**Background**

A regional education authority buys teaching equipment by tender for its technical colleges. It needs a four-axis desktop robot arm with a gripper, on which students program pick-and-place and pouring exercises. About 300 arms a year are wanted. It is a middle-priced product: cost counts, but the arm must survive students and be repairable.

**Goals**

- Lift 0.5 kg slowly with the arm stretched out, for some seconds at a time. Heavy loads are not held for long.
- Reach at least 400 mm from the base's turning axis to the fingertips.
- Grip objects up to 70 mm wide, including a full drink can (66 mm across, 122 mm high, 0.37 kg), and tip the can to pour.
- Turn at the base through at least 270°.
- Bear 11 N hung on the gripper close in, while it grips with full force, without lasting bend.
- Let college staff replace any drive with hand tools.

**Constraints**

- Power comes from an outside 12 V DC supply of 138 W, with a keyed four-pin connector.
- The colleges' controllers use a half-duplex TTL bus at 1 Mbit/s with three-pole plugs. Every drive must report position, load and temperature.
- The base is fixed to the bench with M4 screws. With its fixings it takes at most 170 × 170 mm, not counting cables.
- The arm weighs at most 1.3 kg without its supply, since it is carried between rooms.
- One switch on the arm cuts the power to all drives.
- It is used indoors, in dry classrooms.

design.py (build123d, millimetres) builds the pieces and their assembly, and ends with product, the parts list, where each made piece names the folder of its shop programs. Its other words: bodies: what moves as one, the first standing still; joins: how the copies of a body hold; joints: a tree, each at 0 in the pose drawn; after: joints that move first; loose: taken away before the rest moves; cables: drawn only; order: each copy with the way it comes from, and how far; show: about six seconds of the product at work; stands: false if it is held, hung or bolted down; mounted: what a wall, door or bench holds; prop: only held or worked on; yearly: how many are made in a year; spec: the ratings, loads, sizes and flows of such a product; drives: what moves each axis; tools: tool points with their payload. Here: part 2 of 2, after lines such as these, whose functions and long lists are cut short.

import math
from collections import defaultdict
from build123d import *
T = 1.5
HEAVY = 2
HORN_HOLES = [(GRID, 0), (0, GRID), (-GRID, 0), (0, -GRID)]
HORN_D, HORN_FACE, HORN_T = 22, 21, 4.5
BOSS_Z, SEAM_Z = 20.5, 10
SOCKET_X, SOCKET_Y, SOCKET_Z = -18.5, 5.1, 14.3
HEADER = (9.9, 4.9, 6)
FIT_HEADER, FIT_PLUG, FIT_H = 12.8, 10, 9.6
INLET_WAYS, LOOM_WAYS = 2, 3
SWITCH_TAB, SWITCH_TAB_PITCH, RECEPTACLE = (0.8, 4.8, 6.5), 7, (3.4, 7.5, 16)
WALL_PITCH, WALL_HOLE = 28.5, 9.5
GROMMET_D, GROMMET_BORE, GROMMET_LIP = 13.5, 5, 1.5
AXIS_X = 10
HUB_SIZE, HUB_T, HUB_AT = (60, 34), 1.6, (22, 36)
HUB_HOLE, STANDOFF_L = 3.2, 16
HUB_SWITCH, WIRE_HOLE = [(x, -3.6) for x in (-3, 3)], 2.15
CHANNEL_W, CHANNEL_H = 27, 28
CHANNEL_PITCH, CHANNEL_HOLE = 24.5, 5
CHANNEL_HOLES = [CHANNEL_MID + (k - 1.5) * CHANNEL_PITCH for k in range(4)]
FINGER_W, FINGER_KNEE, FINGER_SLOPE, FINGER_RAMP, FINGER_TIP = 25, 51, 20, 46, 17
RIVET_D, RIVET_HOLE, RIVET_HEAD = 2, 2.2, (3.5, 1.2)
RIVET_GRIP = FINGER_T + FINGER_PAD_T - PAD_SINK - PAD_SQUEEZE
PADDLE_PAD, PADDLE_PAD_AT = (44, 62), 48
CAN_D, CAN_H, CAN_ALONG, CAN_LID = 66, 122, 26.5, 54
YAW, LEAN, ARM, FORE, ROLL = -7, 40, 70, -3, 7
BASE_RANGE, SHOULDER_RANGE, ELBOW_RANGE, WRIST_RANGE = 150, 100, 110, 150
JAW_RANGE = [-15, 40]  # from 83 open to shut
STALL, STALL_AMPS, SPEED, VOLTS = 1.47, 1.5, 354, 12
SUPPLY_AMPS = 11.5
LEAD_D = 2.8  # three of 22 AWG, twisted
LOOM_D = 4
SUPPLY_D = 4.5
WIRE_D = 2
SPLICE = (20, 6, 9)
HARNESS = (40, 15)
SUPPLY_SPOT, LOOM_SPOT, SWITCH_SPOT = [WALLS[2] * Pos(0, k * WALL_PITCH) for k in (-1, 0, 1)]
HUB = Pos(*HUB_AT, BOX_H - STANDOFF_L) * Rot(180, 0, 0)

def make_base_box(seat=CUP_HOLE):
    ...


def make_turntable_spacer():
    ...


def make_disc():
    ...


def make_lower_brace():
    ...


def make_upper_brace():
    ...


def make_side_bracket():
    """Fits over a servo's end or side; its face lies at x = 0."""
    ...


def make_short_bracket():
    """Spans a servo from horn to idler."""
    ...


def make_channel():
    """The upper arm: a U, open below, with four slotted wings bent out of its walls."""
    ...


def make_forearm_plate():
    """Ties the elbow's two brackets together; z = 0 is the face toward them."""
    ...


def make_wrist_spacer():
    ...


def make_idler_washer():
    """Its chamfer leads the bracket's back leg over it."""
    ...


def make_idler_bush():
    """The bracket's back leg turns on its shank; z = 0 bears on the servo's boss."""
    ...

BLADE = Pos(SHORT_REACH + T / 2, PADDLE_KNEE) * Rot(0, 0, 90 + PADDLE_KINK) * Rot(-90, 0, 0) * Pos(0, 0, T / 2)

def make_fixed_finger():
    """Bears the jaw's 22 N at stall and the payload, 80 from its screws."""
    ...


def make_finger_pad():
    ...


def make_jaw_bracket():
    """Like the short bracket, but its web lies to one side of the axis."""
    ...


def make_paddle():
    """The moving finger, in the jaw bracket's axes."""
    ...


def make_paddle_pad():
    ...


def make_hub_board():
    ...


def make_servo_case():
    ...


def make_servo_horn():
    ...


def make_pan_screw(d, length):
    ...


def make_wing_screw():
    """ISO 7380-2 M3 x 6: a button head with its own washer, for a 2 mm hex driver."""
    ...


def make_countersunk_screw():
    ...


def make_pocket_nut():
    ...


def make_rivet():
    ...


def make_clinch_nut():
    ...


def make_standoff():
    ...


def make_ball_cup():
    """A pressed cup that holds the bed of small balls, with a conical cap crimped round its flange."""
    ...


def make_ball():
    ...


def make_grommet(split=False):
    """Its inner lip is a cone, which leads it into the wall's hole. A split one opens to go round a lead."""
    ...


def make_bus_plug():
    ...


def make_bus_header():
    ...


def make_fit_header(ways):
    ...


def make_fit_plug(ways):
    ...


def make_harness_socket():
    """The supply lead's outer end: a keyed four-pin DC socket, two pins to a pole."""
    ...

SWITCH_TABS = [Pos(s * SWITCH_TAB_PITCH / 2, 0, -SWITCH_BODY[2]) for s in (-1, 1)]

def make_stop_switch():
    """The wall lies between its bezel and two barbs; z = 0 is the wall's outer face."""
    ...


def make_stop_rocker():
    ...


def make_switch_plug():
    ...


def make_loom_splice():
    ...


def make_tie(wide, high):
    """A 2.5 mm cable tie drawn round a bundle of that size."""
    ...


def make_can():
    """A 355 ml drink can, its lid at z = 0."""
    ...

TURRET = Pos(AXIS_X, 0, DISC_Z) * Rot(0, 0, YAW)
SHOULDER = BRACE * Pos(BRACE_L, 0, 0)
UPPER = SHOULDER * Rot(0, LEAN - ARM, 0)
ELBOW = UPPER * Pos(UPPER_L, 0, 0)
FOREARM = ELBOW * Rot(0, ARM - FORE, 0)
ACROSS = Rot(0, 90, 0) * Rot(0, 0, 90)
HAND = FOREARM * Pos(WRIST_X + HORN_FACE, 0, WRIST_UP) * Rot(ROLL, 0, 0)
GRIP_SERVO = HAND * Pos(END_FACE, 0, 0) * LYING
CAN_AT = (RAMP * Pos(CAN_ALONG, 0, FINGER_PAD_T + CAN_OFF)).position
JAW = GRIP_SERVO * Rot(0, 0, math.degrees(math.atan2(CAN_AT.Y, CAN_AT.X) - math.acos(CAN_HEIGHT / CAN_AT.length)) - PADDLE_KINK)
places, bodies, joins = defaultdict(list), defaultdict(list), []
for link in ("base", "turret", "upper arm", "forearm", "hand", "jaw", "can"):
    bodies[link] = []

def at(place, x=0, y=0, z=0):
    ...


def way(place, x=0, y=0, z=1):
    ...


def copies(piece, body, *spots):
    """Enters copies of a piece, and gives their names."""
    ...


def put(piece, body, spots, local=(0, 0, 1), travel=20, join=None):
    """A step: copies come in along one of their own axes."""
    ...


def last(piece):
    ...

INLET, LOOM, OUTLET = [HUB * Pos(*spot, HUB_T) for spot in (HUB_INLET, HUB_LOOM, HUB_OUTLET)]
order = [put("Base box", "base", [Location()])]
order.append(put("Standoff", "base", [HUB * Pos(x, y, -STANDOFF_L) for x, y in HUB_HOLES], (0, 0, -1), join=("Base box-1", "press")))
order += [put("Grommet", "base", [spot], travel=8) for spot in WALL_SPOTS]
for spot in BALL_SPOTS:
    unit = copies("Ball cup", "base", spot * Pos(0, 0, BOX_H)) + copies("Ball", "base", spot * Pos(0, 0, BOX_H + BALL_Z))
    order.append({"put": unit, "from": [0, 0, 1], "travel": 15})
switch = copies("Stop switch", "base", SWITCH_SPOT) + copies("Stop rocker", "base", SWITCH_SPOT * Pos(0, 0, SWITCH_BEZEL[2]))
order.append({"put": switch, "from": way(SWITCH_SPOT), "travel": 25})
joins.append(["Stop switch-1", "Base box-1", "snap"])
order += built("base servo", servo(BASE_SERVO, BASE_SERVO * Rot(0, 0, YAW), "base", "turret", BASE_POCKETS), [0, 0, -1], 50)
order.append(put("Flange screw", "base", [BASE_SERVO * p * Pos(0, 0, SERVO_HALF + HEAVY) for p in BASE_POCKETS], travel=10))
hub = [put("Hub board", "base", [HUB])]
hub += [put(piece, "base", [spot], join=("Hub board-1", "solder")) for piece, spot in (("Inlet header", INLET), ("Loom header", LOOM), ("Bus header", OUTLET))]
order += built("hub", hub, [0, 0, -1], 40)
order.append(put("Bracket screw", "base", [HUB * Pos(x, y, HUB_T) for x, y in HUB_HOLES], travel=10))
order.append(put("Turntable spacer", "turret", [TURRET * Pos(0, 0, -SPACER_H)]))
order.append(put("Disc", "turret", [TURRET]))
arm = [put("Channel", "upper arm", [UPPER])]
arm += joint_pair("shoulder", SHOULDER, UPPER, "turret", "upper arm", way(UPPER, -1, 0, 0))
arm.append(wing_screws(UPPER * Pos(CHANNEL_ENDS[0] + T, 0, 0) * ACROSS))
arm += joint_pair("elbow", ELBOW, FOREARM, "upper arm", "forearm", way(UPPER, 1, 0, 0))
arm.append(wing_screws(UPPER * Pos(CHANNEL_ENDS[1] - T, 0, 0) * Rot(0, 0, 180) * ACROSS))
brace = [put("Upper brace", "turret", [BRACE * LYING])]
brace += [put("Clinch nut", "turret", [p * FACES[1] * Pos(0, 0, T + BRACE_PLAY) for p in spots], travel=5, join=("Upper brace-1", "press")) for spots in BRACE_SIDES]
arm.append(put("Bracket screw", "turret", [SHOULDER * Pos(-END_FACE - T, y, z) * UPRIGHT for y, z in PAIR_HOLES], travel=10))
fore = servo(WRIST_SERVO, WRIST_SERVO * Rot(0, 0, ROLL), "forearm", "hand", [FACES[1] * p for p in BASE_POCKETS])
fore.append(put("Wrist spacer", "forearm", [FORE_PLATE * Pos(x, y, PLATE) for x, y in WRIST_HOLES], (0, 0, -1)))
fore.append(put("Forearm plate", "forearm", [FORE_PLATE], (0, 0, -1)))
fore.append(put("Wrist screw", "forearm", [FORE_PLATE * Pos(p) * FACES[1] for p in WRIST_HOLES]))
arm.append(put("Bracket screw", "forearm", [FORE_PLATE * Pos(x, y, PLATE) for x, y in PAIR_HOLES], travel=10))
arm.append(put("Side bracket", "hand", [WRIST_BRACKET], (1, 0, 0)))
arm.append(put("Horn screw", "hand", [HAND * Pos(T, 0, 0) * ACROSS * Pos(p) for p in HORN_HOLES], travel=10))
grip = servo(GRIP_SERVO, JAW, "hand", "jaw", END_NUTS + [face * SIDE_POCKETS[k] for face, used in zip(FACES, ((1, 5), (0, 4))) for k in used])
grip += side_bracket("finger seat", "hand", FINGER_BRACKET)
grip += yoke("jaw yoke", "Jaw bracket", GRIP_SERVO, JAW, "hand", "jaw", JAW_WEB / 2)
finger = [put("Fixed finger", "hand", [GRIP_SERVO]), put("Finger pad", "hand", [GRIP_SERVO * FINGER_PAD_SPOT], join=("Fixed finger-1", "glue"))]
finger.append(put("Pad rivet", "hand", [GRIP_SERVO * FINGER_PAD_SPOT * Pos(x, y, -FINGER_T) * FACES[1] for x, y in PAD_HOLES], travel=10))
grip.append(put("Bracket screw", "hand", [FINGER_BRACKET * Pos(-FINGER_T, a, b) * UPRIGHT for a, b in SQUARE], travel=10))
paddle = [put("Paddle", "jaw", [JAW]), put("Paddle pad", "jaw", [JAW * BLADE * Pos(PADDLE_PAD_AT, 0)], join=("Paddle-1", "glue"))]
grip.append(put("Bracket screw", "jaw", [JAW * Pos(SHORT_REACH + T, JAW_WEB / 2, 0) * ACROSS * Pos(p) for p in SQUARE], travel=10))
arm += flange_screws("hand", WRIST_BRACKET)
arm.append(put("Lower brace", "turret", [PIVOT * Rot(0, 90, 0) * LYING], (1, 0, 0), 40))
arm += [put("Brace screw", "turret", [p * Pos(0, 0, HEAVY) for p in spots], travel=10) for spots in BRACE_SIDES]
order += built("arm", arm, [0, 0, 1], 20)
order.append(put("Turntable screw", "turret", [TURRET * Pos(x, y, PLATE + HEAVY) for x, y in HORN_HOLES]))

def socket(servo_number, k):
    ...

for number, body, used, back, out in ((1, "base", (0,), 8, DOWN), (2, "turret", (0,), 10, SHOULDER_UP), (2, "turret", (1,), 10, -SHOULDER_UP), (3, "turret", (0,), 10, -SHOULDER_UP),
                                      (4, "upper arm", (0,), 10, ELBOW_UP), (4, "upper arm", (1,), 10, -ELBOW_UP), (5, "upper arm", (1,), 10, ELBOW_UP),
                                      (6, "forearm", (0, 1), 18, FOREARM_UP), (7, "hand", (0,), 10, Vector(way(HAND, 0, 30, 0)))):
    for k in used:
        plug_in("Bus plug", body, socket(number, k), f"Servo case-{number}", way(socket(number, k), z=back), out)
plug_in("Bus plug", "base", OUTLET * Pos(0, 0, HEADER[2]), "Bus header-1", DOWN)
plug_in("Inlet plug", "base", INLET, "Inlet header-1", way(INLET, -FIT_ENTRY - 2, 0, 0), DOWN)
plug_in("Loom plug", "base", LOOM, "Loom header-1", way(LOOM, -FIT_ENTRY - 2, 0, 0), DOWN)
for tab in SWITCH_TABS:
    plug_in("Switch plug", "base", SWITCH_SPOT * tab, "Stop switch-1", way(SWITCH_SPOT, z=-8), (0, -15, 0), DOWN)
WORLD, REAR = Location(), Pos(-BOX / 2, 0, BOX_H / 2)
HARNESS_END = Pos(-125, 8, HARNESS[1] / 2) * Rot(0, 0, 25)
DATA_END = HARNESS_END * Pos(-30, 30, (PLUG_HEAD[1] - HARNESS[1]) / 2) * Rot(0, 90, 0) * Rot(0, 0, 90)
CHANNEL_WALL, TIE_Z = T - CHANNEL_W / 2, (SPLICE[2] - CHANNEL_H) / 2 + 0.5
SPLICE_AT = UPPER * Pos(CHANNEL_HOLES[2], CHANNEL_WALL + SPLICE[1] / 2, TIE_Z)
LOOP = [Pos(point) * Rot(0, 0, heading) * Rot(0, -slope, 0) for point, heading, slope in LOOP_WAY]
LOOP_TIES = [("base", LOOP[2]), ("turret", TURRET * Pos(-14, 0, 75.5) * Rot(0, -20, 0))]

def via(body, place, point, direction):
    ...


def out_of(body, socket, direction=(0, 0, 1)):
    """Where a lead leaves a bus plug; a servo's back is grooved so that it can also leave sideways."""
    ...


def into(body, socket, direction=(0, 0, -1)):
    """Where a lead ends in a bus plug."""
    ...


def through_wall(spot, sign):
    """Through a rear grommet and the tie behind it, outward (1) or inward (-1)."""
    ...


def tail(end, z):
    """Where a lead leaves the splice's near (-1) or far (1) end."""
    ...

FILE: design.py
def switch_wire(k):
    """From the hub, round the front of the base servo, to one of the switch's tabs."""
    x, z = HUB_AT[0] + HUB_SWITCH[k][0], 7 + 3 * k
    return lead(via("base", HUB, (*HUB_SWITCH[k], HUB_T), (0, 0, 1)), via("base", WORLD, (x + 2, 28, z), (0.3, -1, 0)), via("base", WORLD, (x + 8, -4, z), (0, -1, 0)),
                via("base", WORLD, (0, -WALL_PITCH, 21 - 7 * k), (-1, 0, 0.15)), via("base", SWITCH_SPOT * SWITCH_TABS[k], (0, 0, -RECEPTACLE[2]), (0, 0, 1)), d=WIRE_D)


def lead(*through, d=LEAD_D):
    return {"d": d, "finish": "black rubber", "through": list(through)}


TIED = [via("upper arm", UPPER, (CHANNEL_HOLES[3], CHANNEL_WALL + LEAD_D / 2 + 0.1, TIE_Z + s * (LEAD_D / 2 + 0.1)), (1, 0, 0)) for s in (-1, 1)]

# Rails
#   +12V   12 V, 11.5 A from the outside desktop supply, against 10.5 A with all seven servos stalled and 5.5 A lifting the payload with the jaw stalled.
#   FEED1  12 V, 1.5 A at stall, through F1 to J2: servo 1 (base), and the hub's lamp
#   FEED2  12 V, 3 A at stall, through F2 to J3: the loom and its first tail to servo 2, on to servo 3 (shoulder)
#   FEED3  12 V, 3 A at stall, through F3 to J3: the loom and its second tail to servo 4, on to servo 5 (elbow)
#   FEED4  12 V, 3 A at stall, through F4 to J3: the loom and its third tail to servo 6 (wrist), on to servo 7 (jaw)
#   CLAMP  12 V through F5: surge diode and 220 uF
#   GND    9 A at stall in the loom's 16 AWG core, spliced to the three tails in the channel
#   DATA   one half-duplex TTL bus, 1 Mbit/s, from the outside controller's plug through J1, J2 and J3 to all seven servos
# Each feed has a 22 AWG core of its own, and no 3 A plug feeds more than two servos.
# The fuses are 3.15 A, fast, in holders: they open within 5 s at 6.3 A, which the supply gives. A stall is ended by the servo's own overload cut-out.
# Each motor hangs on its servo's own H-bridge, and each potentiometer and temperature sensor on its servo's own controller.
# The switch in the rear wall, where the base doesn't turn to, cuts all drives; so does the supply's mains switch, 1.5 m away and out of the arm's reach.
# There is no brake and no fan: the arm sinks when it is switched off.
cables = [
    # Supply, with the controller's ground and data joining it at the socket
    lead(via("base", HARNESS_END, (0, -1.4, 0), (1, 0, 0)), via("base", WORLD, (-92, 26, 11), (1, 0.2, 0.3)), *through_wall(SUPPLY_SPOT, -1),
         via("base", INLET, (-FIT_PLUG, 0, FIT_H / 2), (1, 0, 0)), d=SUPPLY_D),
    lead(via("base", HARNESS_END, (0, 2.3, 0), (1, 0.6, 0)), via("base", HARNESS_END, (10, 16, -3), (0, 1, -0.2)), into("base", DATA_END)),
    switch_wire(0),
    switch_wire(1),
    # Base
    lead(out_of("base", OUTLET * Pos(0, 0, HEADER[2])), via("base", WORLD, (35, 36, 2.4), (-1, -0.3, 0)), via("base", WORLD, (4, 29, 2.6), (-1, -0.3, 0)),
         via("base", WORLD, (AXIS_X + SOCKET_X, 14, 2.6), (0, -1, 0)), into("base", socket(1, 0), (1, 0, 0))),
    # The loom: out through the rear wall, round the loop that lets the base turn, and past the shoulder's axis to the splice
    lead(via("base", LOOM, (-FIT_PLUG, 0, FIT_H / 2), (-1, 0, 0)), via("base", WORLD, (-34, 15, 18), (-0.2, -1, 0.1)), *through_wall(LOOM_SPOT, 1), *[via("base", spot, (0, 0, 0), (1, 0, 0)) for spot in LOOP],
         via("turret", LOOP_TIES[1][1], (0, 0, 0), (1, 0, 0)), via("turret", TURRET, (15, 1, 81), (1, 0, 0)), via("turret", SHOULDER, (-16, 3, 8), (1, 0, -0.7)),
         via("upper arm", UPPER, (28, 2, -2), (1, -0.1, 0)), via("upper arm", SPLICE_AT, (-SPLICE[0] / 2, 0, LEAD_D / 2 + 0.1), (1, 0, 0)), d=LOOM_D),
    # Shoulder
    lead(tail(-1, -LOOM_D / 2 - 0.1), via("upper arm", UPPER, (40, -6, -7), (-1, 0.1, 0)), via("upper arm", UPPER, (14, -3, -14), (-1, 0.1, 0)), via("turret", SHOULDER, (-6, -3, 2), (-1, -0.2, 0.4)), into("turret", socket(2, 0))),
    lead(out_of("turret", socket(2, 1)), into("turret", socket(3, 0))),
    # Elbow
    lead(tail(1, -LEAD_D / 2 - 0.1), TIED[0], via("upper arm", ELBOW, (-31, -4.5, -6), (1, -0.05, 0.1)), into("upper arm", socket(4, 1))),
    lead(out_of("upper arm", socket(4, 0)), into("upper arm", socket(5, 1))),
    # Wrist: its sag between the elbow's servos is the slack that the straight elbow takes up
    lead(tail(1, LEAD_D / 2 + 0.1), TIED[1], via("upper arm", ELBOW, (-42, -3, -6), (1, 1, -0.3)), via("upper arm", ELBOW, (-27, 5, -14), (1, 0.1, 0)), via("upper arm", ELBOW, (-15, 4, -6), (1, -0.1, 1.3)),
         via("upper arm", ELBOW, (-2, 1, 1), (1, -0.2, 0)), via("forearm", FOREARM, (18, -4, 5), (1, -0.15, -0.1)), into("forearm", socket(6, 0))),
    # Jaw: back out of the window, under the wrist servo, and on by a loop that is long enough to wind round the hand
    lead(out_of("forearm", socket(6, 1)), via("forearm", FOREARM, (27, 5, 4), (-1, 0, 0)), via("forearm", FOREARM, (14, 5, -9), (0, 0, -1)), via("forearm", FOREARM, (28, 6, -23), (1, 0.2, 0)),
         via("forearm", FOREARM, (42, 32, -26), (0.3, 1, -0.2)), via("forearm", FOREARM, (58, 66, -30), (1, 0.6, 0)), via("hand", HAND, (20, 58, -34), (0.4, -0.6, 1)), into("hand", socket(7, 0))),
]
order.append({"put": copies("Harness socket", "base", HARNESS_END * Pos(-HARNESS[0], 0, 0) * Rot(0, 90, 0)) + copies("Bus plug", "base", DATA_END), "from": [0, 0, 1], "travel": 20})
order += [put("Split grommet", "base", [spot], travel=8) for spot in (SUPPLY_SPOT, LOOM_SPOT)]
order.append(put("Loom splice", "upper arm", [SPLICE_AT], (0, 0, -1)))
EDGE = CHANNEL_H / 2 - CHANNEL_HOLE / 2 + 0.4
WALL_TIES = {"Splice tie": T + SPLICE[1], "Channel tie": T + LEAD_D + 0.2}
for (tie, wide), x in zip(WALL_TIES.items(), CHANNEL_HOLES[2:]):
    order.append({"put": copies(tie, "upper arm", UPPER * Pos(x, (wide - CHANNEL_W) / 2, (EDGE - CHANNEL_H) / 2) * ACROSS * Rot(0, 0, 180)), "in_place": "tied"})
    joins.append([last(tie), "Channel-1", "tie"])
joins.append(["Splice tie-1", "Loom splice-1", "tie"])
GRIP_TIE = REAR * Pos(HEAVY + GROMMET_LIP + 1.3, 0, 0)
for body, spot in LOOP_TIES + [("base", GRIP_TIE)]:
    order.append({"put": copies("Lead tie", body, spot * ACROSS), "in_place": "tied"})
order.append({"put": copies("Supply tie", "base", GRIP_TIE * Pos(0, WALL_PITCH, 0) * ACROSS), "in_place": "tied"})
order.append(put("Can", "can", [GRIP_SERVO * Pos(CAN_AT.X, CAN_AT.Y, CAN_LID)], travel=130))

if __name__ == "__main__":
    servo_case, servo_horn = make_servo_case(), make_servo_horn()
    side, short = make_side_bracket(), make_short_bracket()
    wrist_spacer, idler_washer, idler_bush = make_wrist_spacer(), make_idler_washer(), make_idler_bush()
    m2x6, m2x14, m2x10, rivet = make_pan_screw(2, 6), make_pan_screw(2, 14), make_countersunk_screw(), make_rivet()
    m3x6, m3x10, wing_screw = make_pan_screw(3, 6), make_pan_screw(3, 10), make_wing_screw()
    m2_nut, clinch_nut, standoff = make_pocket_nut(), make_clinch_nut(), make_standoff()
    cup, ball, grommet, split_grommet = make_ball_cup(), make_ball(), make_grommet(), make_grommet(split=True)
    plug, receptacle, lead_tie = make_bus_plug(), make_switch_plug(), make_tie(LOOM_D, LOOM_D)
    assembly = Compound(children=[
        places["Base box"][0] * make_base_box(),  # Base box-1
        places["Turntable spacer"][0] * make_turntable_spacer(),  # Turntable spacer-1
        places["Disc"][0] * make_disc(),  # Disc-1
        places["Lower brace"][0] * make_lower_brace(),  # Lower brace-1
        places["Upper brace"][0] * make_upper_brace(),  # Upper brace-1
        places["Channel"][0] * make_channel(),  # Channel-1
        places["Forearm plate"][0] * make_forearm_plate(),  # Forearm plate-1
        places["Fixed finger"][0] * make_fixed_finger(),  # Fixed finger-1
        places["Finger pad"][0] * make_finger_pad(),  # Finger pad-1
        places["Jaw bracket"][0] * make_jaw_bracket(),  # Jaw bracket-1
        places["Paddle"][0] * make_paddle(),  # Paddle-1
        places["Paddle pad"][0] * make_paddle_pad(),  # Paddle pad-1
        places["Hub board"][0] * make_hub_board(),  # Hub board-1
        *[p * side for p in places["Side bracket"]],  # Side bracket
        *[p * short for p in places["Short bracket"]],  # Short bracket
        *[p * wrist_spacer for p in places["Wrist spacer"]],  # Wrist spacer
        *[p * idler_washer for p in places["Idler washer"]],  # Idler washer
        *[p * idler_bush for p in places["Idler bush"]],  # Idler bush
        *[p * servo_case for p in places["Servo case"]],  # Servo case
        *[p * servo_horn for p in places["Servo horn"]],  # Servo horn
        *[p * cup for p in places["Ball cup"]],  # Ball cup
        *[p * ball for p in places["Ball"]],  # Ball
        *[p * grommet for p in places["Grommet"]],  # Grommet
        *[p * split_grommet for p in places["Split grommet"]],  # Split grommet
        *[p * standoff for p in places["Standoff"]],  # Standoff
        *[p * clinch_nut for p in places["Clinch nut"]],  # Clinch nut
        *[p * m2_nut for p in places["Pocket nut"]],  # Pocket nut
        *[p * rivet for p in places["Pad rivet"]],  # Pad rivet
        *[p * m2x6 for p in places["Horn screw"]],  # Horn screw
        *[p * m2x6 for p in places["Flange screw"]],  # Flange screw
        *[p * m2x10 for p in places["Wrist screw"]],  # Wrist screw
        *[p * m2x14 for p in places["Turntable screw"]],  # Turntable screw
        *[p * m3x6 for p in places["Bracket screw"]],  # Bracket screw
        *[p * m3x6 for p in places["Brace screw"]],  # Brace screw
        *[p * m3x10 for p in places["Idler screw"]],  # Idler screw
        *[p * wing_screw for p in places["Wing screw"]],  # Wing screw
        *[p * plug for p in places["Bus plug"]],  # Bus plug
        places["Bus header"][0] * make_bus_header(),  # Bus header-1
        places["Inlet header"][0] * make_fit_header(INLET_WAYS),  # Inlet header-1
        places["Inlet plug"][0] * make_fit_plug(INLET_WAYS),  # Inlet plug-1
        places["Loom header"][0] * make_fit_header(LOOM_WAYS),  # Loom header-1
        places["Loom plug"][0] * make_fit_plug(LOOM_WAYS),  # Loom plug-1
        places["Loom splice"][0] * make_loom_splice(),  # Loom splice-1
        places["Harness socket"][0] * make_harness_socket(),  # Harness socket-1
        places["Stop switch"][0] * make_stop_switch(),  # Stop switch-1
        places["Stop rocker"][0] * make_stop_rocker(),  # Stop rocker-1
        *[p * receptacle for p in places["Switch plug"]],  # Switch plug
        places["Splice tie"][0] * make_tie(WALL_TIES["Splice tie"], EDGE),  # Splice tie-1
        places["Channel tie"][0] * make_tie(WALL_TIES["Channel tie"], EDGE),  # Channel tie-1
        *[p * lead_tie for p in places["Lead tie"]],  # Lead tie
        places["Supply tie"][0] * make_tie(SUPPLY_D, SUPPLY_D),  # Supply tie-1
        places["Can"][0] * make_can(),  # Can-1
    ])

BENDING, FLAT = "aluminium 5052-H32", "aluminium 6061-T6"
BLACK, GREY = "#2b2b2d anodised aluminium", "#5e5d63 anodised aluminium"
SERVO = "Dynamixel AX-12A bus servo, 12 V, 1.5 A and 1.47 N m at stall, 254:1"
BALL_UNIT = "drop-in ball transfer unit, 5/8 inch steel ball, body 24, flange 31, 500 N"  # four of one lot, alike in height within 0.05
SWITCH_UNIT = "snap-in rocker switch, 12 V 16 A"


def made(name, material, finish):
    return {name: {"folder": name.lower().replace(" ", "_"), "material": material, "finish": finish}}


def drive(joint, first, servos):
    """A third of stall is held for good."""
    # Shoulder and elbow each have two servos on one axis: one is named, with the torque of both
    return {"joint": joint, "by": [f"Servo case-{first}", f"Servo horn-{first}"], "rated": round(servos * STALL / 3, 2), "peak": servos * STALL, "speed": SPEED, "brake": False}


product = {
    "name": "Desktop bus-servo robot arm",
    "yearly": 300,
    "pieces": {
        **made("Base box", BENDING, GREY),
        **made("Turntable spacer", "acetal (POM)", "black plastic"),
        **made("Disc", FLAT, "#4a494d anodised aluminium"),
        **made("Lower brace", BENDING, BLACK),
        **made("Upper brace", BENDING, BLACK),
        **made("Side bracket", BENDING, BLACK),
        **made("Short bracket", BENDING, BLACK),
        **made("Channel", BENDING, BLACK),
        **made("Forearm plate", FLAT, BLACK),
        **made("Wrist spacer", "acetal (POM)", "black plastic"),
        **made("Idler washer", "acetal (POM)", "white plastic"),
        **made("Idler bush", "acetal (POM)", "white plastic"),
        **made("Fixed finger", BENDING, "aluminium"),
        **made("Finger pad", "rubber", "black rubber"),
        **made("Jaw bracket", BENDING, BLACK),
        **made("Paddle", BENDING, BLACK),
        **made("Paddle pad", "rubber", "black rubber"),
        **made("Hub board", "FR4", "green"),
        "Servo case": {"bought": SERVO, "finish": "#232325 plastic", "material": "PA6-GF30", "grams": 52,
                       "threads": [{"male": False, "d": 3, "pitch": 0.5, "from": [0, 0, -BOSS_Z], "to": [0, 0, 9 - BOSS_Z]}]},
        "Servo horn": {"bought": SERVO, "finish": "#232325 plastic", "material": "PA6-GF30", "grams": 2.6,
                       "threads": [{"male": False, "d": 2, "pitch": 0.4, "from": [x, y, HORN_FACE], "to": [x, y, HORN_FACE - HORN_T]} for x, y in HORN_HOLES]},
        "Ball cup": {"bought": BALL_UNIT, "finish": "zinc steel", "material": "steel", "grams": 25},
        "Ball": {"bought": BALL_UNIT, "finish": "chrome", "material": "bearing steel 100Cr6", "grams": 16.3},
        "Grommet": {"bought": "rubber grommet for a 9.5 hole in 2 mm sheet, bore 5", "finish": "black rubber", "material": "rubber", "grams": 0.5},
        "Split grommet": {"bought": "split rubber grommet for a 9.5 hole in 2 mm sheet, bore 5", "finish": "black rubber", "material": "rubber", "grams": 0.5},
        "Standoff": {"bought": f"STANDOFF M3x{STANDOFF_L}"},
        "Clinch nut": {"bought": "CLINCH M3"},
        "Pocket nut": {"bought": "ISO4032 M2"},
        "Pad rivet": {"bought": f"RIVET {RIVET_D}x{RIVET_GRIP:g}", "finish": "aluminium"},
        "Horn screw": {"bought": "ISO7045 M2x6"},
        "Flange screw": {"bought": "ISO7045 M2x6"},
        "Wrist screw": {"bought": "ISO10642 M2x10"},
        "Turntable screw": {"bought": "ISO7045 M2x14"},
        "Bracket screw": {"bought": "ISO7045 M3x6", "finish": "blackened steel"},
        "Brace screw": {"bought": "ISO7045 M3x6", "finish": "blackened steel"},
        "Idler screw": {"bought": "ISO7045 M3x10", "finish": "blackened steel"},
        "Wing screw": {"bought": "flanged button head socket screw M3 x 6, 10.9", "finish": "blackened steel", "material": "steel", "grams": 0.6,
                       "threads": [{"male": True, "d": 3, "pitch": 0.5, "from": [0, 0, 0], "to": [0, 0, -6]}]},
        "Bus plug": {"bought": "Molex 50-37-5033 keyed plug, 3 poles, 3 A", "finish": "white plastic", "material": "PA6", "grams": 0.3},
        "Bus header": {"bought": "Molex 22-03-5035 header, 3 poles, 3 A", "finish": "white plastic", "material": "PA6", "grams": 0.3},
        "Inlet header": {"bought": "Molex Mini-Fit Jr right-angle header, 4 poles, 13 A", "finish": "white plastic", "material": "PA6", "grams": 2},
        "Inlet plug": {"bought": "Molex Mini-Fit Jr keyed plug, 4 poles, 13 A", "finish": "white plastic", "material": "PA6", "grams": 1.6},
        "Loom header": {"bought": "Molex Mini-Fit Jr right-angle header, 6 poles, 13 A", "finish": "white plastic", "material": "PA6", "grams": 2.9},
        "Loom plug": {"bought": "Molex Mini-Fit Jr keyed plug, 6 poles, 13 A", "finish": "white plastic", "material": "PA6", "grams": 2.3},
        "Loom splice": {"bought": "crimp splice terminals, 15 A, in adhesive heat-shrink sleeve", "finish": "black plastic", "material": "HDPE", "grams": 1.5},
        "Harness socket": {"bought": "Kycon KPJX-CM-4S DC power jack, 12 V 15 A", "finish": "black plastic", "material": "PVC", "grams": 12},
        "Stop switch": {"bought": SWITCH_UNIT, "finish": "black plastic", "material": "PA6", "grams": 3.4},
        "Stop rocker": {"bought": SWITCH_UNIT, "finish": "black plastic", "material": "PA6", "grams": 0.6},
        "Switch plug": {"bought": "insulated 4.8 x 0.8 blade terminal, 16 A", "finish": "blue plastic", "material": "PA6", "grams": 0.8},
        **{name: {"bought": "cable tie 2.5 x 100", "finish": "black plastic", "material": "PA6", "grams": 0.1} for name in (*WALL_TIES, "Lead tie", "Supply tie")},
        "Can": {"bought": "355 ml drink can, nearly empty", "prop": True, "finish": "aluminium", "material": "aluminium", "grams": 40},
    },
    "bodies": dict(bodies),
    "joins": joins,
    "joints": [
        {"name": "base", "type": "hinge", "on": "base", "moves": "turret", "at": at(TURRET), "axis": [0, 0, 1], "range": [-BASE_RANGE - YAW, BASE_RANGE - YAW]},
        {"name": "shoulder", "type": "hinge", "on": "turret", "moves": "upper arm", "at": at(UPPER), "axis": way(UPPER, 0, -1, 0), "range": [s * SHOULDER_RANGE - ARM + LEAN for s in (-1, 1)]},
        {"name": "elbow", "type": "hinge", "on": "upper arm", "moves": "forearm", "at": at(FOREARM), "axis": way(FOREARM, 0, -1, 0), "range": [s * ELBOW_RANGE - FORE + ARM for s in (-1, 1)]},
        {"name": "wrist", "type": "hinge", "on": "forearm", "moves": "hand", "at": at(HAND), "axis": way(HAND, 1, 0, 0), "range": [s * WRIST_RANGE - 90 - ROLL for s in (-1, 1)]},
        {"name": "jaw", "type": "hinge", "on": "hand", "moves": "jaw", "at": at(JAW), "axis": way(JAW), "range": JAW_RANGE},
        {"name": "can", "type": "slide", "on": "hand", "moves": "can", "at": at(places["Can"][0]), "axis": way(GRIP_SERVO * Rot(0, 0, -FINGER_SLOPE - 16), 1, 0, 0), "range": [0, 90], "loose": True, "after": {"jaw": JAW_RANGE[0]}},
    ],
    "drives": [drive("base", 1, 1), drive("shoulder", 2, 2), drive("elbow", 4, 2), drive("wrist", 6, 1), drive("jaw", 7, 1)],
    # 0.5 kg is a short-time rating, for a slow lift of some seconds: at full reach it asks 2.6 N m of the shoulder and 1.1 of the elbow, over rated and under stall.
    "tools": [{"on": "Fixed finger-1", "at": at(GRIP_SERVO, CAN_AT.X, CAN_AT.Y), "payload_kg": 0.5}],
    "cables": cables,
    "order": order,
    "show": [
        {"move": {"wrist": -90 - ROLL}, "seconds": 1.0},
        {"move": {"base": -75, "shoulder": -101, "elbow": 104}, "seconds": 1.4},
        {"move": {"jaw": JAW_RANGE[0]}, "seconds": 0.4},
        {"move": {"jaw": 0}, "seconds": 0.4},
        {"move": {"base": 80, "shoulder": 15, "elbow": -12}, "seconds": 1.6},
        {"move": {"base": 0, "shoulder": 0, "elbow": 0}, "seconds": 0.8},
        {"move": {"wrist": 0}, "seconds": 1.0},
    ],
    "stands": False,
    "mounted": ["Base box-1"],
    "spec": {
        "grams": 1050,
        "volts": VOLTS,
        "watts": VOLTS * SUPPLY_AMPS,
        "loads": [{"on": "Paddle-1", "newtons": 11, "way": [0, 0, -1], "at": at(JAW * BLADE, PADDLE_PAD_AT)}, {"joint": "jaw", "newton_metres": STALL}],
    },
}
